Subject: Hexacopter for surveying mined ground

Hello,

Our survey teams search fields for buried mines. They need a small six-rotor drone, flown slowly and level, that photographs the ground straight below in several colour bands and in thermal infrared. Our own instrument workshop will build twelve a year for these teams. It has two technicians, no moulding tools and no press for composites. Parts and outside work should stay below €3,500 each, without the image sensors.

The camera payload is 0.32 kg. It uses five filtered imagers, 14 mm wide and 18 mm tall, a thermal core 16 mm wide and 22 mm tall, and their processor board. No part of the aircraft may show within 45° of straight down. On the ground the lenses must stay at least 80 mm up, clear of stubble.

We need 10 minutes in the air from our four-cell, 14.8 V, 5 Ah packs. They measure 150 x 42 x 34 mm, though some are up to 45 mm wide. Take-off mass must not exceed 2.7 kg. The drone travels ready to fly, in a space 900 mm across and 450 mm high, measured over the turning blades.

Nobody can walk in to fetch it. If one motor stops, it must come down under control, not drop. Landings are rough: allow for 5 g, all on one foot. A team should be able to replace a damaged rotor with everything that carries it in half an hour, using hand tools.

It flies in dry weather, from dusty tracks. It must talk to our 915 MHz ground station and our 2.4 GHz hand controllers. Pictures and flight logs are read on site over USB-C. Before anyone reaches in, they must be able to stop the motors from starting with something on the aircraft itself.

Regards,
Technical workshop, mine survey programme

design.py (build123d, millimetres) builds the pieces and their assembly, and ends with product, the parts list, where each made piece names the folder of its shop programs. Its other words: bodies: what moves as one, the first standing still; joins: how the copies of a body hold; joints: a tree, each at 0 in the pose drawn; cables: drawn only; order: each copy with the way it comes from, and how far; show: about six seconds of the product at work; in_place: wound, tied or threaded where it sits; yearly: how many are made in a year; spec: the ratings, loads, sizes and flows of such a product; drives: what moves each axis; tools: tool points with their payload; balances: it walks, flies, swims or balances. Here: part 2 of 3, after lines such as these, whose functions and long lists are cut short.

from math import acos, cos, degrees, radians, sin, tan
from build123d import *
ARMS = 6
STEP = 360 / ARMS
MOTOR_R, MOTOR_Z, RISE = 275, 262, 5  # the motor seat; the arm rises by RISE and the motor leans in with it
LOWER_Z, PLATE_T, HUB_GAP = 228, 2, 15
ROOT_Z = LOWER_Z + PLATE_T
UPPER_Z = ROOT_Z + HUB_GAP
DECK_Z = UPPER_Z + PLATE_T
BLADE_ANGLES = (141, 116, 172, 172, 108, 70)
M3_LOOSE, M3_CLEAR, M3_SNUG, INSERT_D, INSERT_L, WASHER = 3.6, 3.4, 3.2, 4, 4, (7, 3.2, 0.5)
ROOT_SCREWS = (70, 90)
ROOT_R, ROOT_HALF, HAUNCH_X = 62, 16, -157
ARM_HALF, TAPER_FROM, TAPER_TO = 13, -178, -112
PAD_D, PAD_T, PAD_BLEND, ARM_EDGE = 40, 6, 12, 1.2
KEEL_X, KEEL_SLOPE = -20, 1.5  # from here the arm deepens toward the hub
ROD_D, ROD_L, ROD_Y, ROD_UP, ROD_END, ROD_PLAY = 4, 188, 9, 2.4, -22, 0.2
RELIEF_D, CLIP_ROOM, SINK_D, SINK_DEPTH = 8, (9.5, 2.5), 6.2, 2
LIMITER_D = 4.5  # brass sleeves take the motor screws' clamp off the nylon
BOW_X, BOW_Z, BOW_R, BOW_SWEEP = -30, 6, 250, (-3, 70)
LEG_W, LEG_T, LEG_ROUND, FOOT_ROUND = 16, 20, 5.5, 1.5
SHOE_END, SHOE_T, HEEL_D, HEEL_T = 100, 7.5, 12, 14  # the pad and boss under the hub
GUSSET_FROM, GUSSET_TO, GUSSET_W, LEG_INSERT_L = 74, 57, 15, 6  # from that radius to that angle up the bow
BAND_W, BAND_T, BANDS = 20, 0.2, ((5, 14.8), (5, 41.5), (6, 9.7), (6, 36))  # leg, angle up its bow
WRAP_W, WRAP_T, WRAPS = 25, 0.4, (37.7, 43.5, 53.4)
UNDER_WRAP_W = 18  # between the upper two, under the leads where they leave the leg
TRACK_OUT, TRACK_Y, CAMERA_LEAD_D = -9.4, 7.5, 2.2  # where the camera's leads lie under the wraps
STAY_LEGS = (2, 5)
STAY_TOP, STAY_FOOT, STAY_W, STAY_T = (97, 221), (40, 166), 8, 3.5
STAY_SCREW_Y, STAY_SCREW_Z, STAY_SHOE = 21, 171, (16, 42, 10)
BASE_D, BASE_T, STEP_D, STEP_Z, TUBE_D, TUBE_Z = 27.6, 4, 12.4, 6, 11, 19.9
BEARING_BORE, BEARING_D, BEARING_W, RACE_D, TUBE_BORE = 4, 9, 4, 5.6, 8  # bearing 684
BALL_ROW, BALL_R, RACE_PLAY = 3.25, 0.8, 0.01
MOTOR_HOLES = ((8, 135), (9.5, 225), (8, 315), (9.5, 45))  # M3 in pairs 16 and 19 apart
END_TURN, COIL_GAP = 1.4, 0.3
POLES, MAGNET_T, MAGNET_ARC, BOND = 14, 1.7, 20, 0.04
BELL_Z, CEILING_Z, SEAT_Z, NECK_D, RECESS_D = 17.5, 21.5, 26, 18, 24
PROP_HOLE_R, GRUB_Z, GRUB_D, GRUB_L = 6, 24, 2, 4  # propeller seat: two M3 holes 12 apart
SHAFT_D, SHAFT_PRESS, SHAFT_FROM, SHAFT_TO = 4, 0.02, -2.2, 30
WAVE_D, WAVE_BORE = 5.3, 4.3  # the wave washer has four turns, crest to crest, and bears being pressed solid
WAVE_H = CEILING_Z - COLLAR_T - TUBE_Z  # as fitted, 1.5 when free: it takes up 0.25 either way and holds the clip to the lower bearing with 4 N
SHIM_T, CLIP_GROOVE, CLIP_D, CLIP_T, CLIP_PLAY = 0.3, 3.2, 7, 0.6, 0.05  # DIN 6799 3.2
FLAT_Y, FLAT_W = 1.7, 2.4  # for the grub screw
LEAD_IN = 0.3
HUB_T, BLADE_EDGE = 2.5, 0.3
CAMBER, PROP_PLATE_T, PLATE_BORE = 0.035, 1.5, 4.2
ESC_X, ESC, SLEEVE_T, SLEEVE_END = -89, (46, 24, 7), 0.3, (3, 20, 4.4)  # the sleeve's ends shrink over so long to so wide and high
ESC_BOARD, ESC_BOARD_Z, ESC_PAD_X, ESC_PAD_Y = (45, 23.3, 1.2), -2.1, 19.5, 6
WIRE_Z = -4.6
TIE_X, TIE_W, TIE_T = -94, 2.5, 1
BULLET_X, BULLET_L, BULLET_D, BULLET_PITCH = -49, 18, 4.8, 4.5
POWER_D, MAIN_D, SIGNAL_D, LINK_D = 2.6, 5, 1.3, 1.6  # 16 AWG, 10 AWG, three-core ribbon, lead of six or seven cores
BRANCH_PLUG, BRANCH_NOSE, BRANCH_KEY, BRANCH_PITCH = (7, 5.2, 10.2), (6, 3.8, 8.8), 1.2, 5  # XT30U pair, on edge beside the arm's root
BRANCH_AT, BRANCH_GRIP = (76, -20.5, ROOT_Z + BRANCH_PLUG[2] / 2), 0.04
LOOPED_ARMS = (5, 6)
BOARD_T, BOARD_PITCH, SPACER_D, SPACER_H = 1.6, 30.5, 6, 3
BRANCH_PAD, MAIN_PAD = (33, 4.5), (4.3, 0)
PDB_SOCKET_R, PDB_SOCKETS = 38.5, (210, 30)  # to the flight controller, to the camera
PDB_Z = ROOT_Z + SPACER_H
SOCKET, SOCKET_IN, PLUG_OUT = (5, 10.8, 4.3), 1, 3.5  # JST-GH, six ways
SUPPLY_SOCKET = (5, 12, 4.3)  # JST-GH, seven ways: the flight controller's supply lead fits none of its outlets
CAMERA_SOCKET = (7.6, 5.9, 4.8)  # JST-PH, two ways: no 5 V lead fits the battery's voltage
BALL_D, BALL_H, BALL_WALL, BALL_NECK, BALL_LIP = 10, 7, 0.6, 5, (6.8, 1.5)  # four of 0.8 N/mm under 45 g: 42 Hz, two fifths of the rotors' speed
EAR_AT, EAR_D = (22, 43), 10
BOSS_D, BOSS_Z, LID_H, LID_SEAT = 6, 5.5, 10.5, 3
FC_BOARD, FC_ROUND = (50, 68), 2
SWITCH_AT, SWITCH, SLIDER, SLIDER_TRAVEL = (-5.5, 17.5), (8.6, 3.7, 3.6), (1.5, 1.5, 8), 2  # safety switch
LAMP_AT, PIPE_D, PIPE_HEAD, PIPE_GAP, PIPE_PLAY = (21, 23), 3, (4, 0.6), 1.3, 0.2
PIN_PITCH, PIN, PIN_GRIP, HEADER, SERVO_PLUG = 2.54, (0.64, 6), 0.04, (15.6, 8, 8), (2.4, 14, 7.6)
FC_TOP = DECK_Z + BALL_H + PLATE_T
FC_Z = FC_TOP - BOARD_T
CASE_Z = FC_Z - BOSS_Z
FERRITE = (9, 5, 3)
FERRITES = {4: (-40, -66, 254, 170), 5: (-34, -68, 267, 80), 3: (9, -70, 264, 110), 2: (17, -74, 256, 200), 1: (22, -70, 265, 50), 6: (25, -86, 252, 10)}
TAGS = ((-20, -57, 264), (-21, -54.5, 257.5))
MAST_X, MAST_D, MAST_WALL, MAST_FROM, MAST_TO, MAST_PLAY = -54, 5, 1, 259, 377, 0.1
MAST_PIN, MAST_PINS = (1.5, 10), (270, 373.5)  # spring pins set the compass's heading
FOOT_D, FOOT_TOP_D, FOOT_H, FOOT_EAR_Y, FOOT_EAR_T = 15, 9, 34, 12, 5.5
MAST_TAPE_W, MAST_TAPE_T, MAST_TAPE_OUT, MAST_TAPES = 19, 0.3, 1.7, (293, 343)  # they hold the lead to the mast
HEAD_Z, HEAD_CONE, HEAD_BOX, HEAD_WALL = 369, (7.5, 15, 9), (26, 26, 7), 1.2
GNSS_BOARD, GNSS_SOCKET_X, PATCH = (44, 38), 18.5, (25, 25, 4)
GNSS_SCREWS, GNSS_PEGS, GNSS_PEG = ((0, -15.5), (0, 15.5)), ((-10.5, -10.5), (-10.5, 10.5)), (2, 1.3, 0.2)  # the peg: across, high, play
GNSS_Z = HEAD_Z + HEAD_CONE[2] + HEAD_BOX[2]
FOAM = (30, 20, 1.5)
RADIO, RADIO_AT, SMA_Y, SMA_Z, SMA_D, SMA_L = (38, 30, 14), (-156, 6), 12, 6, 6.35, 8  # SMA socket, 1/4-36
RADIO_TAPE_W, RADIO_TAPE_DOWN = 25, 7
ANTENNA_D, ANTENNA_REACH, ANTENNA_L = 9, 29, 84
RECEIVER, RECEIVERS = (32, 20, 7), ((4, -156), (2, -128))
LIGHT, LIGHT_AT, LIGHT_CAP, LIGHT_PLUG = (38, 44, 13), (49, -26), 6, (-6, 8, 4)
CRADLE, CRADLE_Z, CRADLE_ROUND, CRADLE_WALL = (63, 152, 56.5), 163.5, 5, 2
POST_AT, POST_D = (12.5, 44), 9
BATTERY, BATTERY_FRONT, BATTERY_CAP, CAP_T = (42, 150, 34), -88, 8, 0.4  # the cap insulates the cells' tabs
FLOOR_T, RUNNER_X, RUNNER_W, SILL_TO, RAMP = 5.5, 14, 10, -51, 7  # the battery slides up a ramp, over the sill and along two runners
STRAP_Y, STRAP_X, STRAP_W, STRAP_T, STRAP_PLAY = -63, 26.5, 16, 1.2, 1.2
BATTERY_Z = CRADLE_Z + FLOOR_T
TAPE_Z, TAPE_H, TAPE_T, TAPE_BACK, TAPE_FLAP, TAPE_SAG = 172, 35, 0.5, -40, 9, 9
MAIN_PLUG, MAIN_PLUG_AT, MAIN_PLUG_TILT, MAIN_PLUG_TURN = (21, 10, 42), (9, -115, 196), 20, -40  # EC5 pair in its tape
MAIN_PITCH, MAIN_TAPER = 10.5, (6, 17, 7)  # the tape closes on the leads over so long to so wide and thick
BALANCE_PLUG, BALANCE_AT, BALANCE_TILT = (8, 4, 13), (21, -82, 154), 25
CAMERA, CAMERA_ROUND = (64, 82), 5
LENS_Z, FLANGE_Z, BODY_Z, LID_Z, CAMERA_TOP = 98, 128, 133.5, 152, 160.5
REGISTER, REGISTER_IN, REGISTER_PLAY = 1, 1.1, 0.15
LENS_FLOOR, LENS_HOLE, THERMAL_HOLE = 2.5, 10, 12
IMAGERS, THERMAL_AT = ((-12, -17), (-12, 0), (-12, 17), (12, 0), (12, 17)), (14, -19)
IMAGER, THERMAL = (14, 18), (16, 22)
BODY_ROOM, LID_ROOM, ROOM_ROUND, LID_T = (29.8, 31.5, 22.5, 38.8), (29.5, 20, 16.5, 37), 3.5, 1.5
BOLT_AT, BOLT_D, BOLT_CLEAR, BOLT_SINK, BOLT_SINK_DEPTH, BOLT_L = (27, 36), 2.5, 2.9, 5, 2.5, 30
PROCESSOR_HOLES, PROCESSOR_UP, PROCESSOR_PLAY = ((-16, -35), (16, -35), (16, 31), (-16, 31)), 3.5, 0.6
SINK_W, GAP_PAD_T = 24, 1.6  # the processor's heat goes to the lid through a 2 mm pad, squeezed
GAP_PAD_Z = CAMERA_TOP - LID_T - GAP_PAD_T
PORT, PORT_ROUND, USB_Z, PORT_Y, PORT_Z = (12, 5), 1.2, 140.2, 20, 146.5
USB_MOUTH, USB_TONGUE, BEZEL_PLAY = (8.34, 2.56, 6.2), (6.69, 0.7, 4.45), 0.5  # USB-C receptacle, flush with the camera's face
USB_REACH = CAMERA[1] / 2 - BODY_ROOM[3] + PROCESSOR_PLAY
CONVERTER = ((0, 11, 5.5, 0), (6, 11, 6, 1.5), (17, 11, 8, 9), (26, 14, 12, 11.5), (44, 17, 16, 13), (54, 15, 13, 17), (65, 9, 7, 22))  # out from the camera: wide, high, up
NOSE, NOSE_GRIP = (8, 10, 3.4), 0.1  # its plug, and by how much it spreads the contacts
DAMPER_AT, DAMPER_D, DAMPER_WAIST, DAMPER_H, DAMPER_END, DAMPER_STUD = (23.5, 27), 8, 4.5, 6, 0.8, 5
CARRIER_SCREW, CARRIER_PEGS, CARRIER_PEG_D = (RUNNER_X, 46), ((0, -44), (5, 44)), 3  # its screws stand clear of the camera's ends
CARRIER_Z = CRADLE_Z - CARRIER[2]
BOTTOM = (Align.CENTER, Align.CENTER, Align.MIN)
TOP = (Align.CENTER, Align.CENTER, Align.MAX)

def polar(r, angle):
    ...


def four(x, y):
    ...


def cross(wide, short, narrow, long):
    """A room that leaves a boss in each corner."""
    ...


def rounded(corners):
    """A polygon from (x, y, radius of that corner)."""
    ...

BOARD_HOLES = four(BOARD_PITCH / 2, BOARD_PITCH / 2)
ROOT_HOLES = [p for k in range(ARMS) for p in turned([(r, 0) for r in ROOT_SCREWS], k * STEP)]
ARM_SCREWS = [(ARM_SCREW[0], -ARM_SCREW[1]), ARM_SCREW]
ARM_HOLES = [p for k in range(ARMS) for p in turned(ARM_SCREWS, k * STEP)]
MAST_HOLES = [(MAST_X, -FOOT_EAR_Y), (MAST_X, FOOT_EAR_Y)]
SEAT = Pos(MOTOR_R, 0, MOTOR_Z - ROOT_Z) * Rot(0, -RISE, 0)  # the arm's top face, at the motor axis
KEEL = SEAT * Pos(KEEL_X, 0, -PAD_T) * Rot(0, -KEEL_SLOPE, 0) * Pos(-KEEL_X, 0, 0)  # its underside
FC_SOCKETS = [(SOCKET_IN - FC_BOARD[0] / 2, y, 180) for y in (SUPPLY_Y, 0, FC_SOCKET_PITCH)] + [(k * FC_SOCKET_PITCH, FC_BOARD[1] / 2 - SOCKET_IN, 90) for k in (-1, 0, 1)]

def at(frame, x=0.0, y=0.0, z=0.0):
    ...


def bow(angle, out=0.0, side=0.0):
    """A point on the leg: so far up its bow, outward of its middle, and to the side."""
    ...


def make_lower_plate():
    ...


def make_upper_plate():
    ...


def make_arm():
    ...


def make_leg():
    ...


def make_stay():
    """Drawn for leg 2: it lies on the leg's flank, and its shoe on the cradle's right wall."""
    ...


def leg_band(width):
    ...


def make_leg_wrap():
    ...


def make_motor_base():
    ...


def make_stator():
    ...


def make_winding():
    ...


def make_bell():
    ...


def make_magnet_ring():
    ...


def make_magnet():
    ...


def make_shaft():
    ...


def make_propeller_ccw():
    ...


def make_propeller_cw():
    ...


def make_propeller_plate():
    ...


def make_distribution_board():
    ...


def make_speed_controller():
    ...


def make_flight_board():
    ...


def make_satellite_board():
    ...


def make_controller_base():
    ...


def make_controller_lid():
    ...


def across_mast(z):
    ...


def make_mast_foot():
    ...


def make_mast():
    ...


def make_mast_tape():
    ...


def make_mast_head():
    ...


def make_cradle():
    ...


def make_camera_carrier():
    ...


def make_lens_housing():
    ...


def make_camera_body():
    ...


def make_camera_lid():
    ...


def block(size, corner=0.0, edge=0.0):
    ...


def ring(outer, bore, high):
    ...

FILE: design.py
def make_sleeve():
    (long, wide, high), (taper, *end) = ESC, SLEEVE_END
    rows = ((-long / 2 - taper, *end, WIRE_Z), (-long / 2, wide, high, -high / 2), (long / 2, wide, high, -high / 2), (long / 2 + taper, *end, WIRE_Z))
    with BuildPart() as sleeve:
        for wall, mode in ((0, Mode.ADD), (SLEEVE_T, Mode.SUBTRACT)):
            for x, w, h, z in rows:
                with BuildSketch(Plane.YZ.offset(x)):
                    with Locations((0, z)):
                        RectangleRounded(w - 2 * wall, h - 2 * wall, 1.5 - wall)
            loft(ruled=True, mode=mode)
    return sleeve.part


def make_bullet_plugs():
    with BuildPart() as plugs:
        with BuildSketch(Plane.YZ):
            with GridLocations(BULLET_PITCH, 0, 3, 1):
                Circle(BULLET_D / 2)
        extrude(amount=BULLET_L / 2, both=True)
    return plugs.part


def make_cable_tie():
    high = PAD_T + (KEEL_X - TIE_X + TIE_W / 2) * tan(radians(KEEL_SLOPE))
    with BuildPart() as tie:
        with BuildSketch(Plane.YZ):
            with Locations((0, (high - ESC[2]) / 2)):
                RectangleRounded(2 * (ARM_HALF + TIE_T), high + ESC[2] + 2 * TIE_T, 2 * TIE_T)
                RectangleRounded(2 * ARM_HALF, high + ESC[2], TIE_T, mode=Mode.SUBTRACT)
        extrude(amount=TIE_W / 2, both=True)
        with Locations((0, ARM_HALF + 2, -ESC[2] / 2)):
            Box(4.5, 3.6, 4.5)
    return tie.part


def socket_with_plug(size):
    """The mouth is at the origin and faces +x."""
    with BuildPart() as socket:
        Box(*size, align=(Align.MAX, Align.CENTER, Align.MIN))
        with Locations((0, 0, size[2] / 2)):
            Box(2 * PLUG_OUT, size[1] - 1.5, size[2] - 1)
    return socket.part


def xt30_section(wide, high):
    """Two corners are cut off, so that the plug goes in one way only."""
    with BuildSketch(Plane.YZ) as section:
        Rectangle(wide, high)
        chamfer(section.vertices().group_by(Axis.Y)[0], BRANCH_KEY)
    return section.sketch


def make_branch_socket():
    with BuildPart() as half:
        extrude(xt30_section(*BRANCH_PLUG[1:]), -BRANCH_PLUG[0])
        extrude(xt30_section(*BRANCH_NOSE[1:]), BRANCH_NOSE[0])
    return half.part


def make_branch_plug():
    with BuildPart() as half:
        extrude(xt30_section(*BRANCH_PLUG[1:]), BRANCH_NOSE[0] + BRANCH_PLUG[0])
        extrude(xt30_section(*[v - BRANCH_GRIP for v in BRANCH_NOSE[1:]]), BRANCH_NOSE[0], mode=Mode.SUBTRACT)
    return half.part


def make_safety_switch():
    with BuildPart() as switch:
        Box(*SWITCH, align=BOTTOM)
        with Locations((-SLIDER_TRAVEL / 2, 0, SWITCH[2])):
            Box(*SLIDER, align=BOTTOM)
    return switch.part


def make_light_pipe():
    with BuildPart() as pipe:
        Cylinder(PIPE_D / 2, LID_H - PIPE_GAP, align=TOP)
        chamfer(pipe.faces().sort_by(Axis.Z)[0].edges(), LEAD_IN)
        Cylinder(PIPE_HEAD[0] / 2, PIPE_HEAD[1], align=BOTTOM)
    return pipe.part


def make_servo_header():
    with BuildPart() as header:
        Box(*HEADER, align=(Align.CENTER, Align.MIN, Align.MIN))
        with BuildSketch(Plane.XZ):
            with Locations((0, HEADER[2] / 2)), GridLocations(PIN_PITCH, PIN_PITCH, ARMS, 3):
                Rectangle(PIN[0], PIN[0])
        extrude(amount=PIN[1])
    return header.part


def make_servo_plug():
    with BuildPart() as plug:
        Box(*SERVO_PLUG, align=(Align.CENTER, Align.MAX, Align.CENTER))
        with BuildSketch(Plane.XZ):
            with GridLocations(0, PIN_PITCH, 1, 3):
                Rectangle(PIN[0] - PIN_GRIP, PIN[0] - PIN_GRIP)
        extrude(amount=PIN[1] + 1, mode=Mode.SUBTRACT)
    return plug.part


def make_lead_tag():
    with BuildPart() as tag:
        with BuildSketch(Plane.YZ):
            Circle(SIGNAL_D / 2 + 0.6)
            Rectangle(0.6, 7, align=(Align.CENTER, Align.MAX))
            Circle(SIGNAL_D / 2 + 0.1, mode=Mode.SUBTRACT)
        extrude(amount=6, both=True)
    return tag.part


def make_radio():
    with BuildPart() as radio:
        add(block(RADIO, 2, 1))
        with Locations(Pos(RADIO[0] / 2, SMA_Y - 1, SMA_Z) * Rot(0, 90, 0)):
            Cylinder(SMA_D / 2, SMA_L, align=BOTTOM)
    return radio.part


def make_radio_tape():
    """Over the radio and down both flanks of arm 1; z counts from the arm's top."""
    near, far, top = RADIO_AT[1] - RADIO[1] / 2, RADIO_AT[1] + RADIO[1] / 2, FOAM[2] + RADIO[2]
    with BuildPart() as tape:
        for x in (RADIO_AT[0] - RADIO_TAPE_W / 2, RADIO_AT[0] + RADIO_TAPE_W / 2):
            flank = ARM_HALF + (ROOT_HALF - ARM_HALF) * (x - TAPER_TO) / (TAPER_FROM - TAPER_TO)
            run = lambda t: [(-flank - t, -RADIO_TAPE_DOWN), (-flank - t, t / 4), (near - t, top + t), (far + t, top + t), (far + t, FOAM[2] - t), (flank + t, -1 - t), (flank + t, -RADIO_TAPE_DOWN)]
            with BuildSketch(Plane.YZ.offset(x)):
                Polygon(*run(WRAP_T), *run(0)[::-1], align=None)
        loft(ruled=True)
    return tape.part


def make_antenna():
    """From the SMA nut along +x to the elbow, then plumb down."""
    with BuildPart() as antenna:
        with Locations(Pos(2, 0, 0) * Rot(0, 90, 0)):
            Cylinder(ANTENNA_D / 2, ANTENNA_REACH - 10, align=BOTTOM)
            Cylinder(ANTENNA_D / 2 - 1.5, ANTENNA_REACH - 2, align=BOTTOM)
            Cylinder(SMA_D / 2, SMA_L - 2, align=BOTTOM, mode=Mode.SUBTRACT)
        with Locations(Pos(ANTENNA_REACH, 0, 0) * Rot(0, RISE, 0) * Pos(0, 0, ANTENNA_D / 2)):
            Cylinder(ANTENNA_D / 2, ANTENNA_L + ANTENNA_D / 2, align=TOP)
        fillet(antenna.faces().sort_by(Axis.Z)[0].edges(), 3)
    return antenna.part


def make_light_sensor():
    with BuildPart() as sensor:
        add(block(LIGHT, 3))
        with Locations((LIGHT_PLUG[0], -LIGHT[1] / 2, LIGHT[2])):
            Box(LIGHT_PLUG[1], 2 * PLUG_OUT, LIGHT_PLUG[2], align=TOP)
    return sensor.part


def make_light_sensor_cap():
    with BuildPart() as cap:
        add(block((*LIGHT[:2], LIGHT_CAP), 3, 2))
        with Locations((0, 0, LIGHT_CAP)):
            with GridLocations(11, 16, 3, 2):
                Cylinder(3.5, 1.6)
    return cap.part


def make_battery():
    with BuildPart() as cells:
        with BuildSketch(Plane.XZ.offset(-CAP_T)):
            RectangleRounded(BATTERY[0], BATTERY[2], 2, align=(Align.CENTER, Align.MIN))
        extrude(amount=CAP_T - BATTERY[1])
    return cells.part


def make_battery_cap():
    with BuildPart() as cap:
        with BuildSketch(Plane.XZ):
            with Locations((0, BATTERY[2] / 2)):
                RectangleRounded(BATTERY[0] + 2 * CAP_T, BATTERY[2] + 2 * CAP_T, 2 + CAP_T)
        extrude(amount=-BATTERY_CAP)
        add(make_battery(), mode=Mode.SUBTRACT)
    return cap.part


def make_battery_strap():
    """A loop under the sill, up through its slots and over the battery; z counts from the cradle's underside."""
    side, half, top = STRAP_X - STRAP_T / 2, BATTERY[0] / 2, FLOOR_T + BATTERY[2]
    with BuildPart() as strap:
        with BuildSketch(Plane.XZ):
            for t, mode in ((STRAP_T, Mode.ADD), (0, Mode.SUBTRACT)):
                right = [(side + t, STRAP_T - t, 0.3 + t), (side + t, FLOOR_T + 1, 5 + t), (half + 0.3 + t, top + t, 2 + t)]
                add(rounded(right + [(-x, z, r) for x, z, r in right[::-1]]), mode=mode)
        extrude(amount=STRAP_W / 2, both=True)
    return strap.part


def make_battery_tape():
    side, front, nose = CRADLE[0] / 2, -CRADLE[1] / 2, BATTERY[0] / 2 + 2
    with BuildPart() as tape:
        for z, flap in ((0, 0), (TAPE_H, TAPE_FLAP)):
            run = lambda t: [(-side - t, TAPE_BACK), (-side - t, front - t / 2), (-nose - 2 * flap - t * (1 + flap / 9), BATTERY_FRONT - t),
                             (nose + flap / 2 + t / 2, BATTERY_FRONT - t), (side + t, front - t / 2), (side + t, TAPE_BACK)]
            with BuildSketch(Plane.XY.offset(z)):
                Polygon(*run(TAPE_T), *run(0)[::-1], align=None)
        loft(ruled=True)
        with BuildSketch(Plane.XZ):
            with Locations((0, TAPE_H + TAPE_SAG)):
                Ellipse(side + TAPE_FLAP, 2 * TAPE_SAG)
        extrude(amount=CRADLE[1], mode=Mode.SUBTRACT)
    return tape.part


def make_main_plug():
    (wide, thick, long), (taper, *end) = MAIN_PLUG, MAIN_TAPER
    with BuildPart() as plug:
        for z, w, t in ((-long / 2, *end), (taper - long / 2, wide, thick), (long / 2 - taper, wide, thick), (long / 2, *end)):
            with BuildSketch(Plane.XY.offset(z)):
                RectangleRounded(w, t, 0.4 * t)
        loft(ruled=True)
    return plug.part


def make_converter():
    with BuildPart() as converter:
        for out, wide, high, up in CONVERTER:
            with BuildSketch(Plane.YZ.offset(out)):
                with Locations((0, up)):
                    RectangleRounded(wide, high, high / 3)
        loft(ruled=True)
        Box(*NOSE, align=(Align.MAX, Align.CENTER, Align.CENTER))
    return converter.part


def imager(size, hole):
    wide, high = size
    with BuildPart() as module:
        Cylinder((hole - 0.1) / 2, LENS_FLOOR, align=TOP)
        with Locations((0, 0, -LENS_FLOOR)):
            Cylinder(hole / 2 - 1.5, 0.6, align=BOTTOM, mode=Mode.SUBTRACT)
        Cylinder(wide / 2, high / 2, align=BOTTOM)
        with Locations((0, 0, high / 2)):
            Box(wide, wide, high / 2, align=BOTTOM)
    return module.part


def make_processor():
    top, floor = PROCESSOR_UP + BOARD_T, BODY_Z - REGISTER
    face = Plane.XZ.offset(CAMERA[1] / 2).shift_origin((0, -CAMERA[1] / 2, USB_Z - floor))
    with BuildPart() as board:
        # Short at the rear: it is lowered there, and slid forward into the window
        with BuildSketch(Plane.XY.offset(PROCESSOR_UP)):
            add(rounded([(x, y - USB_REACH * (y > 0), r) for x, y, r in cross(*[v - PROCESSOR_PLAY for v in BODY_ROOM])]))
        extrude(amount=BOARD_T)
        with Locations((0, 0, top)):
            Box(SINK_W, SINK_W, GAP_PAD_Z - floor - top, align=BOTTOM)
        with Locations((BODY_ROOM[0] - PROCESSOR_PLAY, PORT_Y, top)):
            Box(8, PORT[0], PORT_Z + PORT[1] / 2 - floor - top, align=(Align.MAX, Align.CENTER, Align.MIN))
        with Locations((CAMERA[0] / 2, PORT_Y, PORT_Z - floor)):
            Box(*NOSE[:2], NOSE[2] - NOSE_GRIP, align=(Align.MAX, Align.CENTER, Align.CENTER), mode=Mode.SUBTRACT)
        # USB-C socket in its bezel
        with Locations((0, USB_REACH - CAMERA[1] / 2, top)):
            Box(PORT[0], 8, PORT[1], align=(Align.CENTER, Align.MIN, Align.MIN))
        with BuildSketch(face):
            RectangleRounded(PORT[0] - BEZEL_PLAY, PORT[1] - BEZEL_PLAY, PORT_ROUND)
        extrude(amount=-USB_REACH)
        with BuildSketch(face):
            SlotOverall(*USB_MOUTH[:2])
        extrude(amount=-USB_MOUTH[2], mode=Mode.SUBTRACT)
        with BuildSketch(face.offset(-USB_MOUTH[2])):
            Rectangle(*USB_TONGUE[:2])
        extrude(amount=USB_TONGUE[2])
        with Locations(*PROCESSOR_HOLES):
            Cylinder(2, PROCESSOR_UP, align=BOTTOM)
            Cylinder(1.1, top, align=BOTTOM, mode=Mode.SUBTRACT)
    return board.part


def make_damping_ball():
    """Hollow, with a neck and a lip for a 2 mm plate at each end; its middle is the origin."""
    (lip, lip_t), neck, shoulder = BALL_LIP, BALL_NECK / 2, BALL_H / 2
    with BuildPart() as ball:
        Sphere(BALL_D / 2)
        Box(BALL_D, BALL_D, BALL_H, mode=Mode.INTERSECT)
        with BuildSketch(Plane.XZ):
            end = [(neck, shoulder + PLATE_T), (lip / 2, shoulder + PLATE_T), (neck - 0.2, shoulder + PLATE_T + lip_t), (0, shoulder + PLATE_T + lip_t)]
            Polygon(*end, *[(r, -z) for r, z in end[::-1]], align=None)
        revolve(axis=Axis.Z)
        with BuildSketch(Plane.XZ):
            Circle(BALL_D / 2 - BALL_WALL)
            Rectangle(BALL_D, BALL_H - 2 * BALL_WALL, align=(Align.MIN, Align.CENTER), mode=Mode.INTERSECT)
            Rectangle(neck - 1, 2 * BALL_D, align=(Align.MIN, Align.CENTER))
        revolve(axis=Axis.Z, mode=Mode.SUBTRACT)
    return ball.part


def make_damper():
    r, z = DAMPER_D / 2, DAMPER_H / 2 - DAMPER_END
    with BuildPart() as rubber:
        with BuildSketch(Plane.XZ):
            Polygon((0, -z), (r, -z), (DAMPER_WAIST / 2, 0.8 - z), (DAMPER_WAIST / 2, z - 0.8), (r, z), (0, z), align=None)
        revolve(axis=Axis.Z)
    return rubber.part


def make_damper_stud():
    with BuildPart() as stud:
        Cylinder(DAMPER_D / 2, DAMPER_END, align=BOTTOM)
        Cylinder(3 / 2, DAMPER_STUD, align=TOP)
        chamfer(stud.faces().sort_by(Axis.Z)[0].edges(), LEAD_IN)
    return stud.part


# ---- Standard parts
def screw(d, length, head_d, head_h, key, crown):
    with BuildPart() as part:
        Cylinder(head_d / 2, head_h, align=BOTTOM)
        fillet(part.faces().sort_by(Axis.Z)[-1].edges(), crown)
        Cylinder(d / 2, length, align=TOP)
        chamfer(part.faces().sort_by(Axis.Z)[0].edges(), d / 9)
        with BuildSketch(Plane.XY.offset(head_h)):
            RegularPolygon(key / 2, 6, major_radius=False)
        extrude(amount=-0.55 * head_h, mode=Mode.SUBTRACT)
    return part.part


def button_screw(length):
    return screw(3, length, 5.7, 1.65, 2, 1.4)


def m3_nut(locking):
    with BuildPart() as nut:
        with BuildSketch():
            RegularPolygon(5.5 / 2, 6, major_radius=False)
        extrude(amount=2.4)
        if locking:
            Cylinder(2.5, 4, align=BOTTOM)
        Cylinder(3 / 2, 4, align=BOTTOM, mode=Mode.SUBTRACT)
    return nut.part


def m3_insert(length):
    with BuildPart() as insert:
        Cylinder(INSERT_D / 2, length, align=TOP)
        Cylinder(3 / 2, length, align=TOP, mode=Mode.SUBTRACT)
    return insert.part


def make_outer_race():
    with BuildPart() as race:
        add(ring(BEARING_D, RACE_D + 0.2, BEARING_W))
        chamfer(race.edges().filter_by(GeomType.CIRCLE).sort_by(SortBy.RADIUS)[-2:], LEAD_IN)
        with Locations((0, 0, BEARING_W / 2)):
            Torus(BALL_ROW, BALL_R)
    return race.part


def make_inner_race():
    with BuildPart() as race:
        add(ring(RACE_D, BEARING_BORE, BEARING_W))
        with Locations((0, 0, BEARING_W / 2)):
            Torus(BALL_ROW, BALL_R + RACE_PLAY, mode=Mode.SUBTRACT)
    return race.part


def make_grub_screw():
    with BuildPart() as grub:
        Cylinder(GRUB_D / 2, GRUB_L, align=TOP)
        chamfer(grub.faces().sort_by(Axis.Z)[0].edges(), 0.24)
        with BuildSketch():
            RegularPolygon(0.45, 6, major_radius=False)
        extrude(amount=-1.2, mode=Mode.SUBTRACT)
    return grub.part


def make_clip():
    with BuildPart() as clip:
        with BuildSketch():
            Circle(CLIP_D / 2)
            Circle(CLIP_GROOVE / 2, mode=Mode.SUBTRACT)
            Rectangle(CLIP_D, 2.7, align=(Align.MIN, Align.CENTER), mode=Mode.SUBTRACT)
        extrude(amount=CLIP_T)
    return clip.part


# ---- Places
NUMBERS = range(1, ARMS + 1)
FLIP = Rot(180, 0, 0)
spoke = lambda k: Rot(0, 0, (k - 1) * STEP)
root = lambda k: spoke(k) * Pos(0, 0, ROOT_Z)
seat = lambda k: root(k) * SEAT
keel = lambda k: root(k) * KEEL
rotor = lambda k: seat(k) * Rot(0, 0, BLADE_ANGLES[k - 1])
up_bow = lambda angle: Pos(BOW_X, 0, BOW_Z) * Rot(0, -angle, 0) * Pos(-BOW_X, 0, -BOW_Z)
way = lambda frame, x, y, z: at(frame, x, y, z) - at(frame)
stay_top = lambda k: spoke(k) * Pos(STAY_TOP[0], -LEG_T / 2 - STAY_T, STAY_TOP[1]) * Rot(90, 0, 0)
stay_foot = lambda k: spoke(k - 1) * Pos(CRADLE[0] / 2 + STAY_T, STAY_SCREW_Y, STAY_SCREW_Z) * Rot(0, 90, 0)
branch = lambda k: spoke(k) * Pos(BRANCH_AT)
servo_plug = lambda n: Pos((n - (ARMS - 1) / 2) * PIN_PITCH, -FC_BOARD[1] / 2, FC_TOP + HEADER[2] / 2)
LINK_PLACE, CAMERA_SOCKET_PLACE = [Rot(0, 0, a) * Pos(PDB_SOCKET_R, 0, PDB_Z + BOARD_T) for a in PDB_SOCKETS]
INLET_PLACE, *SOCKETS = [*[Pos(x, y, FC_TOP) * Rot(0, 0, a) for x, y, a in FC_SOCKETS], Pos(MAST_X + GNSS_SOCKET_X, 0, GNSS_Z) * FLIP]
RADIO_PLACE = seat(1) * Pos(*RADIO_AT, FOAM[2])
ANTENNA_PLACE = RADIO_PLACE * Pos(RADIO[0] / 2, SMA_Y - 1, SMA_Z)
RECEIVER_PLACES = [seat(k) * Pos(x, 0, FOAM[2]) for k, x in RECEIVERS]
LIGHT_PLACE = Pos(*LIGHT_AT, DECK_Z + FOAM[2])
MAIN_PLUG_PLACE = Pos(MAIN_PLUG_AT) * Rot(0, MAIN_PLUG_TILT, 0) * Rot(0, 0, MAIN_PLUG_TURN)
BALANCE_PLACE = Pos(BALANCE_AT) * Rot(0, BALANCE_TILT, 0) * Pos(0, 0, -BALANCE_PLUG[2] / 2)
CONVERTER_PLACE = Pos(CAMERA[0] / 2, PORT_Y, PORT_Z)
LENS_SEAT = LENS_Z + LENS_FLOOR
PROCESSOR_Z = BODY_Z - REGISTER

if __name__ == "__main__":
    arm, leg, stay, band, wrap = make_arm(), make_leg(), make_stay(), leg_band(BAND_W), make_leg_wrap()
    base, stator, winding, bell, magnet_ring, magnet, shaft = make_motor_base(), make_stator(), make_winding(), make_bell(), make_magnet_ring(), make_magnet(), make_shaft()
    cw, ccw, prop_plate = make_propeller_cw(), make_propeller_ccw(), make_propeller_plate()
    outer_race, inner_race = make_outer_race(), make_inner_race()
    shim, clip, grub, rod = ring(RACE_D, SHAFT_D + 0.1, SHIM_T), make_clip(), make_grub_screw(), ring(ROD_D, 0, ROD_L)
    wave, limiter, washer = ring(WAVE_D, WAVE_BORE, WAVE_H), ring(LIMITER_D, M3_SNUG, PAD_T - SINK_DEPTH), ring(*WASHER)
    esc, sleeve, branch_socket, branch_plug, supply_socket = make_speed_controller(), make_sleeve(), make_branch_socket(), make_branch_plug(), socket_with_plug(SUPPLY_SOCKET)
    bullets, tie, socket, ferrite, tag = make_bullet_plugs(), make_cable_tie(), socket_with_plug(SOCKET), ring(*FERRITE), make_lead_tag()
    foam, receiver, spacer, signal_plug = block(FOAM), block(RECEIVER, 2, 1.8), ring(SPACER_D, M3_SNUG, SPACER_H), make_servo_plug()
    ball, damper, damper_stud, mast_tape, mast_pin = make_damping_ball(), make_damper(), make_damper_stud(), make_mast_tape(), ring(MAST_PIN[0], 0.9, MAST_PIN[1])
    band_imager, insert, leg_insert, nut, plain_nut = imager(IMAGER, LENS_HOLE), m3_insert(INSERT_L), m3_insert(LEG_INSERT_L), m3_nut(True), m3_nut(False)
    m3x5, m3x6, m3x8, m3x12, m3x16, m3x20 = [button_screw(length) for length in (5, 6, 8, 12, 16, 20)]
    cap_m3x8, cap_m2x8, bolt = screw(3, 8, 5.5, 3, 2.5, 0.3), screw(2, 8, 3.8, 2, 1.5, 0.2), screw(BOLT_D, BOLT_L, 4.5, 2.5, 2, 0.25)
    stay_screw, case_screw, head_screw = screw(2.9, 9.5, 5.6, 2.4, 2, 1.2), screw(2.2, 9.5, 4.2, 1.8, 1.5, 0.9), screw(2.2, 6.5, 4.2, 1.8, 1.5, 0.9)
    assembly = Compound(children=[
        Pos(0, 0, LOWER_Z) * make_lower_plate(),  # Lower plate-1
        Pos(0, 0, UPPER_Z) * make_upper_plate(),  # Upper plate-1
        *[root(k) * arm for k in NUMBERS],  # Arm
        *[keel(k) * Pos(ROD_END, y, ROD_UP) * Rot(0, -90, 0) * rod for k in NUMBERS for y in (-ROD_Y, ROD_Y)],  # Carbon rod

        *[root(k) * place * insert for k in NUMBERS for place in [Pos(*p) * FLIP for p in ARM_SCREWS] + [Pos(r, 0, HUB_GAP) for r in ROOT_SCREWS]],  # Arm insert
        *[root(k) * Pos(r, 0) * FLIP * leg_insert for k in NUMBERS for r in ROOT_SCREWS],  # Leg insert
        *[Pos(x, y, LOWER_Z) * FLIP * m3x6 for x, y in ARM_HOLES],  # Arm screw
        *[Pos(x, y, DECK_Z) * m3x6 for x, y in ROOT_HOLES],  # Deck screw
        *[spoke(k) * leg for k in (2, 4, 6)],  # White leg
        *[spoke(k) * leg for k in (1, 3, 5)],  # Grey leg
        *[spoke(k) * Pos(ROOT_SCREWS[0], 0, LOWER_Z - SHOE_T) * FLIP * washer for k in NUMBERS],  # Leg washer
        *[spoke(k) * Pos(ROOT_SCREWS[0], 0, LOWER_Z - SHOE_T - WASHER[2]) * FLIP * m3x16 for k in NUMBERS],  # Inner leg screw
        *[spoke(k) * Pos(ROOT_SCREWS[1], 0, LOWER_Z - HEEL_T) * FLIP * m3x20 for k in NUMBERS],  # Outer leg screw
        spoke(STAY_LEGS[0] - 1) * stay,  # White stay-1
        spoke(STAY_LEGS[1] - 1) * stay,  # Grey stay-1
        *[place(k) * stay_screw for k in STAY_LEGS for place in (stay_top, stay_foot)],  # Stay screw
        *[spoke(k) * up_bow(a) * band for k, a in BANDS],  # Red band
        *[up_bow(a) * wrap for a in WRAPS],  # Leg wrap
        up_bow((WRAPS[1] + WRAPS[2]) / 2) * leg_band(UNDER_WRAP_W),  # Under wrap-1
        *[seat(k) * base for k in NUMBERS],  # Motor base
        *[seat(k) * stator for k in NUMBERS],  # Stator
        *[seat(k) * winding for k in NUMBERS],  # Winding
        *[seat(k) * Pos(0, 0, z) * outer_race for k in NUMBERS for z in (0, TUBE_Z - BEARING_W)],  # Bearing outer ring
        *[seat(k) * Pos(0, 0, z) * inner_race for k in NUMBERS for z in (0, TUBE_Z - BEARING_W)],  # Bearing inner ring
        *[seat(k) * Pos(*polar(*h), SINK_DEPTH - PAD_T) * limiter for k in NUMBERS for h in MOTOR_HOLES],  # Motor sleeve
        *[seat(k) * Pos(*polar(*h), SINK_DEPTH - PAD_T) * FLIP * m3x8 for k in NUMBERS for h in MOTOR_HOLES],  # Motor screw
        *[rotor(k) * bell for k in NUMBERS],  # Bell
        *[rotor(k) * magnet_ring for k in NUMBERS],  # Magnet ring
        *[rotor(k) * Rot(0, 0, n * 360 / POLES) * magnet for k in NUMBERS for n in range(POLES)],  # Magnet
        *[rotor(k) * shaft for k in NUMBERS],  # Shaft
        *[rotor(k) * Pos(0, FLAT_Y + GRUB_L, GRUB_Z) * Rot(-90, 0, 0) * grub for k in NUMBERS],  # Grub screw
        *[rotor(k) * Pos(0, 0, TUBE_Z) * wave for k in NUMBERS],  # Wave washer
        *[rotor(k) * Pos(0, 0, -SHIM_T) * shim for k in NUMBERS],  # Shim
        *[rotor(k) * Pos(0, 0, -SHIM_T - CLIP_T) * clip for k in NUMBERS],  # Clip
        *[rotor(k) * Pos(0, 0, SEAT_Z) * cw for k in (1, 3, 5)],  # Propeller CW
        *[rotor(k) * Pos(0, 0, SEAT_Z) * ccw for k in (2, 4, 6)],  # Propeller CCW
        *[rotor(k) * Pos(0, 0, SEAT_Z + HUB_T) * prop_plate for k in NUMBERS],  # Propeller plate
        *[rotor(k) * Pos(x, 0, SEAT_Z + HUB_T + PROP_PLATE_T) * cap_m3x8 for k in NUMBERS for x in (-PROP_HOLE_R, PROP_HOLE_R)],  # Propeller screw
        *[keel(k) * Pos(ESC_X, 0, ESC_BOARD_Z) * FLIP * esc for k in NUMBERS],  # Speed controller
        *[keel(k) * Pos(ESC_X, 0, 0) * sleeve for k in NUMBERS],  # Shrink sleeve
        *[keel(k) * Pos(TIE_X, 0, 0) * tie for k in NUMBERS],  # Cable tie
        *[keel(k) * Pos(BULLET_X, 0, WIRE_Z) * bullets for k in NUMBERS],  # Bullet plugs
        *[branch(k) * branch_socket for k in NUMBERS],  # Branch socket
        *[branch(k) * branch_plug for k in NUMBERS],  # Branch plug
        Pos(0, 0, PDB_Z) * make_distribution_board(),  # Distribution board-1
        *[Pos(x, y, ROOT_Z) * spacer for x, y in BOARD_HOLES],  # Spacer
        *[Pos(x, y, LOWER_Z) * FLIP * m3x12 for x, y in BOARD_HOLES],  # Board screw
        *[Pos(x, y, PDB_Z + BOARD_T) * nut for x, y in BOARD_HOLES],  # Board nut
        Pos(0, 0, CASE_Z) * make_controller_base(),  # Controller base-1
        Pos(0, 0, FC_Z) * make_flight_board(),  # Flight board-1
        Pos(0, 0, FC_TOP) * make_controller_lid(),  # Controller lid-1
        *[Pos(x, y, FC_TOP + LID_SEAT) * case_screw for x, y in BOARD_HOLES],  # Case screw
        Pos(0, -FC_BOARD[1] / 2, FC_TOP) * make_servo_header(),  # Servo header-1
        *[servo_plug(n) * signal_plug for n in range(ARMS)],  # Servo plug
        *[place * socket for place in SOCKETS],  # Socket
        *[place * supply_socket for place in (INLET_PLACE, LINK_PLACE)],  # Supply socket
        CAMERA_SOCKET_PLACE * socket_with_plug(CAMERA_SOCKET),  # Camera socket-1
        Pos(*SWITCH_AT, FC_TOP) * make_safety_switch(),  # Safety switch-1
        Pos(*LAMP_AT, FC_TOP + LID_H) * make_light_pipe(),  # Light pipe-1
        *[Pos(x, y, DECK_Z + BALL_H / 2) * ball for x, y in four(*EAR_AT)],  # Damping ball
        *[Pos(x, y, DECK_Z + FOOT_EAR_T) * m3x12 for x, y in MAST_HOLES],  # Mount screw
        *[Pos(x, y, UPPER_Z) * FLIP * nut for x, y in MAST_HOLES],  # Mount nut
        *[Pos(p[:3]) * Rot(90, 0, 0) * Pos(0, 0, -FERRITE[2] / 2) * ferrite for p in FERRITES.values()],  # Ferrite ring
        *[Pos(p) * tag for p in TAGS],  # Lead tag
        Pos(MAST_X, 0, DECK_Z) * make_mast_foot(),  # Mast foot-1
        Pos(MAST_X, 0, MAST_FROM) * make_mast(),  # Mast-1
        *[Pos(MAST_X - MAST_PIN[1] / 2, 0) * across_mast(z) * mast_pin for z in MAST_PINS],  # Mast pin
        *[Pos(MAST_X, 0, z) * mast_tape for z in MAST_TAPES],  # Mast tape
        Pos(MAST_X, 0, HEAD_Z) * make_mast_head(),  # Mast head-1
        Pos(MAST_X, 0, GNSS_Z) * make_satellite_board(),  # Satellite board-1
        *[Pos(MAST_X + x, y, GNSS_Z + BOARD_T) * head_screw for x, y in GNSS_SCREWS],  # Head screw
        Pos(MAST_X, 0, GNSS_Z + BOARD_T) * block(PATCH, 3),  # Patch antenna-1
        RADIO_PLACE * make_radio(),  # Telemetry radio-1
        seat(1) * make_radio_tape(),  # Radio tape-1
        ANTENNA_PLACE * make_antenna(),  # Antenna-1
        *[place * receiver for place in RECEIVER_PLACES],  # Receiver
        LIGHT_PLACE * make_light_sensor(),  # Light sensor-1
        LIGHT_PLACE * Pos(0, 0, LIGHT[2]) * make_light_sensor_cap(),  # Light sensor cap-1
        *[place * Pos(0, 0, -FOAM[2]) * foam for place in (RADIO_PLACE * Pos(0, -RADIO_AT[1] / 2, 0), *RECEIVER_PLACES, LIGHT_PLACE * Pos(-4, 10, 0))],  # Foam tape
        Pos(0, 0, CRADLE_Z) * make_cradle(),  # Cradle-1
        *[Pos(x, y, LOWER_Z) * insert for x, y in four(*POST_AT)],  # Cradle insert
        *[Pos(x, y, CRADLE_Z) * FLIP * insert for x, y in four(*CARRIER_SCREW)],  # Cradle insert
        *[Pos(x, y, ROOT_Z) * m3x6 for x, y in four(*POST_AT)],  # Cradle screw
        Pos(0, STRAP_Y, CRADLE_Z) * make_battery_strap(),  # Battery strap-1
        Pos(0, BATTERY_FRONT, BATTERY_Z) * make_battery(),  # Battery-1
        Pos(0, BATTERY_FRONT, BATTERY_Z) * make_battery_cap(),  # Battery cap-1
        Pos(0, 0, TAPE_Z) * make_battery_tape(),  # Battery tape-1
        MAIN_PLUG_PLACE * make_main_plug(),  # Main plug-1
        BALANCE_PLACE * block(BALANCE_PLUG, 0.5),  # Balance plug-1
        Pos(0, 0, LENS_Z) * make_lens_housing(),  # Lens housing-1
        Pos(0, 0, BODY_Z) * make_camera_body(),  # Camera body-1
        Pos(0, 0, LID_Z) * make_camera_lid(),  # Camera lid-1
        *[Pos(x, y, LENS_SEAT) * band_imager for x, y in IMAGERS],  # Imager
        Pos(*THERMAL_AT, LENS_SEAT) * imager(THERMAL, THERMAL_HOLE),  # Thermal core-1
        Pos(0, 0, PROCESSOR_Z) * make_processor(),  # Processor-1
        Pos(0, 0, GAP_PAD_Z) * block((SINK_W, SINK_W, GAP_PAD_T)),  # Gap pad-1
        *[Pos(x, y, PROCESSOR_Z + PROCESSOR_UP + BOARD_T) * cap_m2x8 for x, y in PROCESSOR_HOLES],  # Processor screw
        *[Pos(x, y, FLANGE_Z + BOLT_SINK_DEPTH) * FLIP * bolt for x, y in four(*BOLT_AT)],  # Camera bolt
        *[Pos(x, y, CARRIER_Z - DAMPER_H / 2) * damper for x, y in four(*DAMPER_AT)],  # Damper
        *[Pos(x, y, CARRIER_Z) * end * damper_stud for x, y in four(*DAMPER_AT) for end in (Pos(0, 0, -DAMPER_H), FLIP)],  # Damper stud
        Pos(0, 0, CARRIER_Z) * make_camera_carrier(),  # Camera carrier-1
        *[Pos(x, y, CRADLE_Z) * plain_nut for x, y in four(*DAMPER_AT)],  # Damper nut
        *[Pos(x, y, CARRIER_Z) * FLIP * m3x5 for x, y in four(*CARRIER_SCREW)],  # Camera screw
        CONVERTER_PLACE * make_converter(),  # Converter-1
    ])


# ---- Wiring
def lead(d, colour, *corners):
    """A lead of diameter d that runs straight from corner to corner, and round each in a bend of 3.4 d."""
    points = [Vector(c) for c in corners]
    ways = [(b - a).normalized() for a, b in zip(points, points[1:])]
    through = [(points[0], ways[0])]
    for corner, before, after in zip(points[1:], ways, ways[1:]):
        back = max(3.4 * d * tan(radians(before.get_angle(after)) / 2), 0.6)
        through += [(corner - before * back, before), (corner + after * back, after)]
    through.append((points[-1], ways[-1]))
    kept = [b for a, b in zip([None] + through, through) if not a or (b[0] - a[0]).dot(b[1]) > 0.5]
    return {"d": d, "finish": colour + " plastic", "through": [["frame", [round(v, 2) for v in p], [round(v, 3) for v in u]] for p, u in kept]}


def along(frame, *corners):
    return [at(frame, *c) for c in corners]


def plug(place, out, size=SOCKET):
    """Where the lead leaves that socket, and a point so far in front of it."""
    return along(place, (PLUG_OUT, 0, size[2] / 2), (PLUG_OUT + out, 0, size[2] / 2))


def into_esc(k, y):
    return along(keel(k), (ESC_X - ESC_PAD_X - 14, y, WIRE_Z), (ESC_X - ESC_PAD_X, y, WIRE_Z))


def branch_leads(k, s):
    """The board's pigtail to the branch socket, and the speed controller's lead from the plug on."""
    colour, z, (r, pad_y), (x, y, level) = "red" if s < 0 else "black", PDB_Z + BOARD_T + POWER_D / 2, BRANCH_PAD, BRANCH_AT
    pin, turn = level - s * BRANCH_PITCH / 2, 123 + 3 * s
    loop = [(turn - 6, y, min(pin, level - 0.5)), (turn, 9, z - 0.5), (turn + 1, 9, z - 18.5), (turn + 2, -9, z - 18.5), (turn + 3, -9, z - 0.5)]
    slack = loop if k in LOOPED_ARMS else [(113 - 6 * s, y, pin), (137 - 3 * s, 9 * s, z - 2.5)]
    return [lead(POWER_D, colour, *along(spoke(k), (r, pad_y * s, z), (r + 9 + s, pad_y * s, z), (ROOT_R - 3 + s, y, pin), (x - BRANCH_PLUG[0], y, pin))),
            lead(POWER_D, colour, *along(spoke(k), (x + BRANCH_NOSE[0] + BRANCH_PLUG[0], y, pin), *slack), *into_esc(k, ESC_PAD_Y * s))]


def phase_leads(k, n):
    y, close, end = n * BULLET_PITCH, n * POWER_D, BULLET_X + BULLET_L / 2
    return [lead(POWER_D, "black", *along(keel(k), (ESC_X + ESC_PAD_X, y, WIRE_Z), (end - BULLET_L, y, WIRE_Z))),
            lead(POWER_D, "black", *along(keel(k), (end, y, WIRE_Z), (end + 4, y, WIRE_Z)), *along(seat(k), (-18, close, -15), (-9.5, close, STEP_Z - END_TURN)))]


def round_ferrite(x, y, z, side):
    """Through the ring, once round it, and through it again."""
    centre, out, across, r = Vector(x, y, z), Vector(polar(1, side)[0], 0, polar(1, side)[1]), Vector(-polar(1, side)[1], 0, polar(1, side)[0]), 3.5 * SIGNAL_D
    turns = ((0, 1.6 * r, -1), (0, -r, -1), (2 * r, -r, -0.3), (2 * r, r, 0.3), (0, r, 1), (0, -1.6 * r, 1))
    return [centre + out * (u - 0.6) + Vector(0, v, 0) + across * 0.8 * w for u, v, w in turns]


def signal_lead(n, k):
    (x, y, z, _), (pin, mouth, level) = FERRITES[k], at(servo_plug(n), 0, -SERVO_PLUG[1])
    inside, side, wound = UPPER_Z - 2.5, 1 if k in (4, 5) else -1, round_ferrite(*FERRITES[k])
    if k in (4, 5):
        tx, ty, tz = TAGS[5 - k]
        deck = [(pin, ty, level), (tx + 8, ty, tz), (tx - 8, ty, tz), (wound[0].X, ty, wound[0].Z), *wound[1:]]
        deck += [(-62, -70, 253), (-90, -40, 250)] if k == 4 else [(-30, -96, 250)]
    elif k == 6:
        deck = [(pin, mouth - 3, level), (29, -60, 258), *wound, (30, -102, 246)]
    elif k == 3:
        deck = [(pin, mouth - 3, level), *wound, (1, -94, 231), (-8, -95, 224), (-24, -96, 226), (-22, -86, inside), (-8, -64, inside), (-4, -28, inside), at(spoke(k), 52, -22, inside)]
    else:
        lane = 13 - 4 * k
        deck = [(pin, mouth - 3, level), *wound[:-1], (wound[-1].X, -92 - 3 * (k == 1), wound[-1].Z), (lane, -92, inside), (lane, -28, inside), at(spoke(k), 52, -22, inside)]
    return lead(SIGNAL_D, "red" if k % 2 else "white", (pin, mouth, level), *deck, *along(spoke(k), (112, 22 * side, inside - 1), (134, 19 * side, 240), (141, 0, 235.5)), *into_esc(k, 0))


def main_leads(s):
    colour, z, x, half = "red" if s < 0 else "black", PDB_Z + BOARD_T + MAIN_D / 2, s * MAIN_PITCH / 2, MAIN_PLUG[2] / 2
    over, top, bottom, under = along(MAIN_PLUG_PLACE, (x, 0, half + 22), (x, 0, half), (x, 0, -half), (x, 0, -half - 33))
    outlet = (-16 + 2.8 * s, BATTERY_FRONT + 6 - 3 * s)
    return [lead(MAIN_D, colour, (MAIN_PAD[0] * s, MAIN_PAD[1], z), (MAIN_PAD[0] * s, -78, z), over, top),
            lead(MAIN_D, colour, bottom, under, (*outlet, under.Z), (*outlet, BATTERY_Z - CAP_T))]


def balance_lead(n, colour):
    y, up = BALANCE_AT[1] - 1.2 * (n - 2) / 2, BALANCE_PLUG[2] / 2 + 2.5 * (2 - n)
    return lead(1, colour, (1 - 1.5 * n, y, BATTERY_Z - CAP_T), (1 - 1.5 * n, y, 162 - 1.3 * n), *along(BALANCE_PLACE, (-9, 0, up), (-BALANCE_PLUG[0] / 2, 0, up)))


def on_leg(side, *angles):
    return [bow(a, TRACK_OUT, side * TRACK_Y) for a in angles]


def past_gusset(side):
    return bow(60.5, TRACK_OUT - CAMERA_LEAD_D, side * (GUSSET_W / 2 + CAMERA_LEAD_D))


def into_converter(y):
    out, _, _, up = CONVERTER[-1]
    return along(CONVERTER_PLACE, (out + 7, y, up + 3 + y), (out, y, up))


def into_box(place, size):
    return along(place, (-size[0] / 2 - 8, 0, size[2] / 2), (-size[0] / 2, 0, size[2] / 2))


LINK_Z = FC_TOP + SOCKET[2] / 2
MAST_LEAD_X = MAST_X + (MAST_D + SIGNAL_D) / 2 + 0.1
UP_MAST = [*plug(SOCKETS[0], 17), (MAST_LEAD_X + 2, 0, DECK_Z + FOOT_H + 1), (MAST_LEAD_X, 0, DECK_Z + FOOT_H + 12), (MAST_LEAD_X, 0, HEAD_Z - 2),
           plug(SOCKETS[5], 4.5)[1] - (0, 0, 6), *plug(SOCKETS[5], 4.5)[::-1]]
LIGHT_OUT = (LIGHT_PLUG[0], -LIGHT[1] / 2 - PLUG_OUT, LIGHT[2] - LIGHT_PLUG[2] / 2)

# Supply rails
#   14.8 V (16.8 V charged), 25.5 A in hover and 92 A for seconds: battery (4 cells, 5 Ah, 25C), 10 AWG, 120 A main plug, shunt on the distribution board.
#     The plug is the only isolation. 1.8 mF of polymer capacitors damp the leads, and a suppressor clamps the rail.
#     The pack has no protection circuit: every way out of the board is fused, and the flight board lands at 3.5 V a cell or 4 Ah drawn.
#   14.8 V, 15 A each: six 25 A fuses on the distribution board, 16 AWG pairs through keyed XT30 plugs, six speed controllers, set to hold 15 A;
#     three phase leads each through bullet plugs to a winding.
#   5 V, 2 A: the regulator on the distribution board, fused at both ends, by a seven-way lead with the battery's voltage and current to the flight board;
#     from there, each behind a current limiter of its own, by six-way leads to the satellite board, the telemetry radio, the two receivers and the light sensor.
#   3.3 V, 0.3 A: regulators on the flight board, which USB also feeds, and on the satellite board.
#   14.8 V, 1 A: a fused two-way socket on the distribution board, down leg 1 to the converter, which gives the camera 5 V, 3 A.
# Signals: six three-core leads from the flight board's header, each wound on a ferrite ring, to the speed controllers, which read the rotor's
#   angle from the idle phase; trigger and position through the light sensor to the camera. There are no brakes, encoders or fans.
# Stopping: the safety switch on the flight controller cuts all six signals, whatever its program does; a radio switch disarms the motors,
#   and so does a lost link. A lamp and a buzzer tell the state.
CABLES = [
    *main_leads(-1), *main_leads(1),
    *[part for k in NUMBERS for s in (-1, 1) for part in branch_leads(k, s)],
    *[part for k in NUMBERS for n in (-1, 0, 1) for part in phase_leads(k, n)],
    *[signal_lead(n, k) for n, k in enumerate(FERRITES)],
    *[balance_lead(n, colour) for n, colour in enumerate(("black", "yellow", "white", "blue", "red"))],
    lead(LINK_D, "red", *plug(INLET_PLACE, 8, SUPPLY_SOCKET), (*polar(58, PDB_SOCKETS[0]), LINK_Z), *plug(LINK_PLACE, 58 - PDB_SOCKET_R - PLUG_OUT, SUPPLY_SOCKET)[::-1]),
    *[lead(SIGNAL_D, colour, *[Vector(p) + (0, y, 0) for p in UP_MAST]) for colour, y in (("red", -0.7), ("black", 0.7))],
    lead(LINK_D, "red", *plug(SOCKETS[1], 32), *into_box(RECEIVER_PLACES[0], RECEIVER)),
    lead(LINK_D, "black", *plug(SOCKETS[2], 24), (24, 72, 253), *into_box(RECEIVER_PLACES[1], RECEIVER)),
    lead(LINK_D, "black", *plug(SOCKETS[3], 19), (40, 55, LINK_Z), (78, 20, 252), *into_box(RADIO_PLACE, RADIO)),
    lead(LINK_D, "black", *plug(SOCKETS[4], 15), (45, 48, 255), (62, 20, 251), *along(LIGHT_PLACE, (13, LIGHT[1] / 2 + 8, 3), (13, LIGHT[1] / 2, 3))),
    lead(CAMERA_LEAD_D, "black", *along(LIGHT_PLACE, LIGHT_OUT, (LIGHT_OUT[0], LIGHT_OUT[1] - 8, LIGHT_OUT[2])), (66, -58, 252), (80, -46, 247), (78, -34, 222),
         past_gusset(-1), *on_leg(-1, 56, 52.5, 48.5), *into_converter(-1.2)),
    lead(CAMERA_LEAD_D, "red", *plug(CAMERA_SOCKET_PLACE, 50, CAMERA_SOCKET), (78, 30, 219), past_gusset(1), *on_leg(1, 56, 52, 48, 44, 40, 36, 31), *on_leg(-1, 31, 36, 40, 44, 48.3), *into_converter(1.2)),
    *[lead(1, "orange", (x, y, LENS_SEAT + size[1]), (x, y, PROCESSOR_Z + PROCESSOR_UP)) for (x, y), size in [*[(p, IMAGER) for p in IMAGERS], (THERMAL_AT, THERMAL)]],
]


# ---- The product
def copies(name, count, first=1):
    return [f"{name}-{n}" for n in range(first, first + count)]


def of(name, k, each):
    """The copies that belong to arm k."""
    return copies(name, each, (k - 1) * each + 1)


def put(names, source=(0, 0, 1), travel=30, **more):
    return {"put": [names] if isinstance(names, str) else names, "from": [round(v, 4) for v in source], "travel": travel, **more}


def made(folder, material, finish, **more):
    return {"folder": folder, "material": material, "finish": finish, **more}


def unit(name, material, finish, grams, **more):
    return {"bought": name, "material": material, "finish": finish, "grams": grams, **more}


def thread(d, pitch, start, end, male=False):
    return {"male": male, "d": d, "pitch": pitch, "from": list(start), "to": list(end)}


leg_of = lambda k: f"{'Grey' if k % 2 else 'White'} leg-{(k + 1) // 2}"
propeller_of = lambda k: f"Propeller {'CW' if k % 2 else 'CCW'}-{(k + 1) // 2}"
spin = lambda turns: {f"rotor {k}": 360 * turns * (-1) ** k for k in NUMBERS}
DOWN = (0, 0, -1)


def arm_steps(k):
    up, down = way(seat(k), 0, 0, 1), way(seat(k), 0, 0, -1)
    (low_outer, high_outer), (low_inner, high_inner) = of("Bearing outer ring", k, 2), of("Bearing inner ring", k, 2)
    return [
        {"group": f"rotor {k}", "steps": [
            {"put": [f"Bell-{k}"]}, put(f"Shaft-{k}", down, 15), put(f"Grub screw-{k}", way(rotor(k), 0, 1, 0), 15),
            put(f"Magnet ring-{k}", down), put(of("Magnet", k, POLES), down)]},  # balanced once the glue has set
        {"group": f"motor {k}", "steps": [
            {"put": [f"Motor base-{k}"]}, put([low_outer, low_inner], down, 10), put([high_outer, high_inner], up, 10), put([f"Stator-{k}", f"Winding-{k}"], up),
            put(f"Wave washer-{k}", up, 5), put(f"@rotor {k}", up, 35), put(f"Shim-{k}", down, 5), put(f"Clip-{k}", way(rotor(k), -1, 0, 0), 20)]},
        {"group": f"speed controller {k}", "steps": [{"put": [f"Speed controller-{k}"]}, {"put": [f"Shrink sleeve-{k}"], "in_place": "shrunk"}]},
        {"group": f"arm {k}", "steps": [
            {"put": [f"Arm-{k}"]}, put(of("Carbon rod", k, 2), way(keel(k), -1, 0, 0), 200),
            put(of("Arm insert", k, 4)[:2] + of("Leg insert", k, 2), DOWN, 8), put(of("Arm insert", k, 4)[2:], travel=8), put(of("Motor sleeve", k, 4), down, 8),
            put(f"@motor {k}", up), put(of("Motor screw", k, 4), down, 15), put(f"@speed controller {k}", down),
            {"put": [f"Cable tie-{k}"], "in_place": "tied"}, put(f"Bullet plugs-{k}", down)]},
    ]


def frame_steps(k):
    """Each arm slides into its notches and is screwed down before the next comes; so is each leg."""
    out = way(spoke(k), 1, 0, 0)
    return [put(f"@arm {k}", out, 40), put(of("Arm screw", k, 2), DOWN), put(f"Branch socket-{k}"), put(f"Branch plug-{k}", out, 25),
            put(leg_of(k), DOWN), put(f"Leg washer-{k}", DOWN), put([f"Inner leg screw-{k}", f"Outer leg screw-{k}"], DOWN)]


STATOR = "wound stator 2213, 12 slots, 920 rpm/V, 14.8 V 250 W motor"
PACK = "lithium polymer battery 14.8 V 5000 mAh 25C with balance lead"
DAMPER = "waisted silicone bobbin mount 8 x 6, 4 N/mm, with two M3 x 5 studs"
DAYLIGHT = "downwelling light sensor 5 V 0.5 W"
product = {
    "name": "Mine survey hexacopter",
    "yearly": 12,
    "pieces": {
        "Lower plate": made("lower_plate", "FR4", "black plastic"),
        "Upper plate": made("upper_plate", "FR4", "black plastic"),
        "Arm": made("arm", "PA12", "black plastic"),
        "White leg": made("leg", "PA12", "#f4efe4 plastic"),
        "Grey leg": made("leg", "PA12", "#7c7f82 plastic"),
        "White stay": made("stay", "PA12", "#f4efe4 plastic"),
        "Grey stay": made("stay", "PA12", "#7c7f82 plastic"),
        "Motor base": made("motor_base", "aluminium 6061-T6", "#3a3a3c anodised aluminium", threads=[thread(3, 0.5, (*polar(*h), 0), (*polar(*h), BASE_T)) for h in MOTOR_HOLES]),
        "Bell": made("bell", "aluminium 7075-T6", "#3a3a3c anodised aluminium"),
        "Magnet ring": made("magnet_ring", "free-cutting steel 11SMnPb30", "black paint"),
        "Shaft": made("shaft", "stainless steel 420", "stainless steel"),
        "Propeller plate": made("propeller_plate", "aluminium 5052-H32", "#3a3a3c anodised aluminium"),
        "Distribution board": made("distribution_board", "FR4", "black plastic"),
        "Speed controller": made("speed_controller", "FR4", "green plastic"),
        "Flight board": made("flight_board", "FR4", "green plastic"),
        "Satellite board": made("satellite_board", "FR4", "black plastic"),
        "Controller base": made("controller_base", "PA12", "black plastic"),
        "Controller lid": made("controller_lid", "PA12", "black plastic"),
        "Mast foot": made("mast_foot", "PA12", "white plastic"),
        "Mast": made("mast", "aluminium 7075-T6", "#1c1c1e anodised aluminium"),
        "Mast head": made("mast_head", "PA12", "white plastic"),
        "Cradle": made("cradle", "PA12", "#f4efe4 plastic"),
        "Lens housing": made("lens_housing", "aluminium 6061-T6", "#dcd8d0 anodised aluminium"),
        "Camera body": made("camera_body", "aluminium 6061-T6", "#d01c14 anodised aluminium"),
        "Camera lid": made("camera_lid", "aluminium 6061-T6", "#dcd8d0 anodised aluminium"),
        "Camera carrier": made("camera_carrier", "aluminium 5052-H32", "#dcd8d0 anodised aluminium"),
        "Propeller CW": unit("carbon propeller 10 x 4.5 inch, clockwise, balanced, for 10,000 rpm", "carbon fibre", "#33383f plastic", 9),
        "Propeller CCW": unit("carbon propeller 10 x 4.5 inch, anticlockwise, balanced, for 10,000 rpm", "carbon fibre", "#33383f plastic", 9),
        "Carbon rod": unit("pultruded carbon rod 4 x 188", "carbon fibre", "black plastic", 3.6),
        "Stator": unit(STATOR, "electrical steel M270-35A", "steel", 14),
        "Winding": unit(STATOR, "copper", "copper", 12),
        "Magnet": unit("neodymium arc magnet N42SH 13 x 4.3 x 1.7", "neodymium", "nickel", 0.7),
        "Bearing outer ring": {"bought": "BEARING 684"},
        "Bearing inner ring": {"bought": "BEARING 684"},
        "Shim": unit("shim washer 4.1 x 5.6 x 0.3", "brass", "brass", 0.03),
        "Wave washer": unit("wave spring washer 4.3 x 5.3, crest to crest, 4 turns of 0.5 x 0.13, 1.5 free, 6.4 N/mm", "spring steel", "blackened steel", 0.03),
        "Motor sleeve": unit("knurled brass compression limiter 4.5 x 3.2 x 4", "brass", "brass", 0.27),
        "Clip": {"bought": "DIN6799 3.2"},
        "Grub screw": {"bought": "ISO4026 M2x4"},
        "Shrink sleeve": unit("heat-shrink sleeve 32 flat x 52", "PVC", "black plastic", 1.2, flexible=True),
        "Bullet plugs": unit("three 3.5 mm bullet plug pairs 50 A in shrink sleeve", "brass", "#d8281e plastic", 5),  # six halves as one
        "Cable tie": unit("cable tie 2.5 x 140", "PA6", "white plastic", 0.3, flexible=True),
        "Socket": unit("JST-GH six-way socket with its plug, 1 A a pin", "PA6", "#e8e2d0 plastic", 0.4),  # socket and plug as one
        "Supply socket": unit("JST-GH seven-way socket with its plug, 1 A a pin", "PA6", "#e8e2d0 plastic", 0.45),  # socket and plug as one
        "Camera socket": unit("JST-PH two-way socket with its plug, 2 A a pin", "PA6", "#e8e2d0 plastic", 0.3),  # socket and plug as one
        "Branch socket": unit("XT30U socket, 15 A for good and 30 A at the peak", "PA6", "black plastic", 0.9),
        "Branch plug": unit("XT30U plug, 15 A for good and 30 A at the peak", "PA6", "black plastic", 0.8),
        "Servo header": unit("angled pin header 3 x 6 at 2.54", "PA6", "black plastic", 1.5),
        "Servo plug": unit("three-way servo plug", "PA6", "black plastic", 0.25),
        "Safety switch": unit("slide switch SS12D00 with an 8 mm slider, 0.3 A", "PA6", "#c42c30 plastic", 0.4),  # case and slider as one
        "Light pipe": unit("light pipe 3 mm with a flat head", "PC", "clear", 0.08),
        "Ferrite ring": unit("ferrite ring 9 x 5 x 3", "ferrite", "#4f7a3c paint", 0.65),
        "Lead tag": unit("cable marker tag", "PVC", "white plastic", 0.1),
        "Patch antenna": unit("ceramic GNSS patch antenna 25 x 25 x 4", "ceramic", "#b4aca4 plastic", 9),
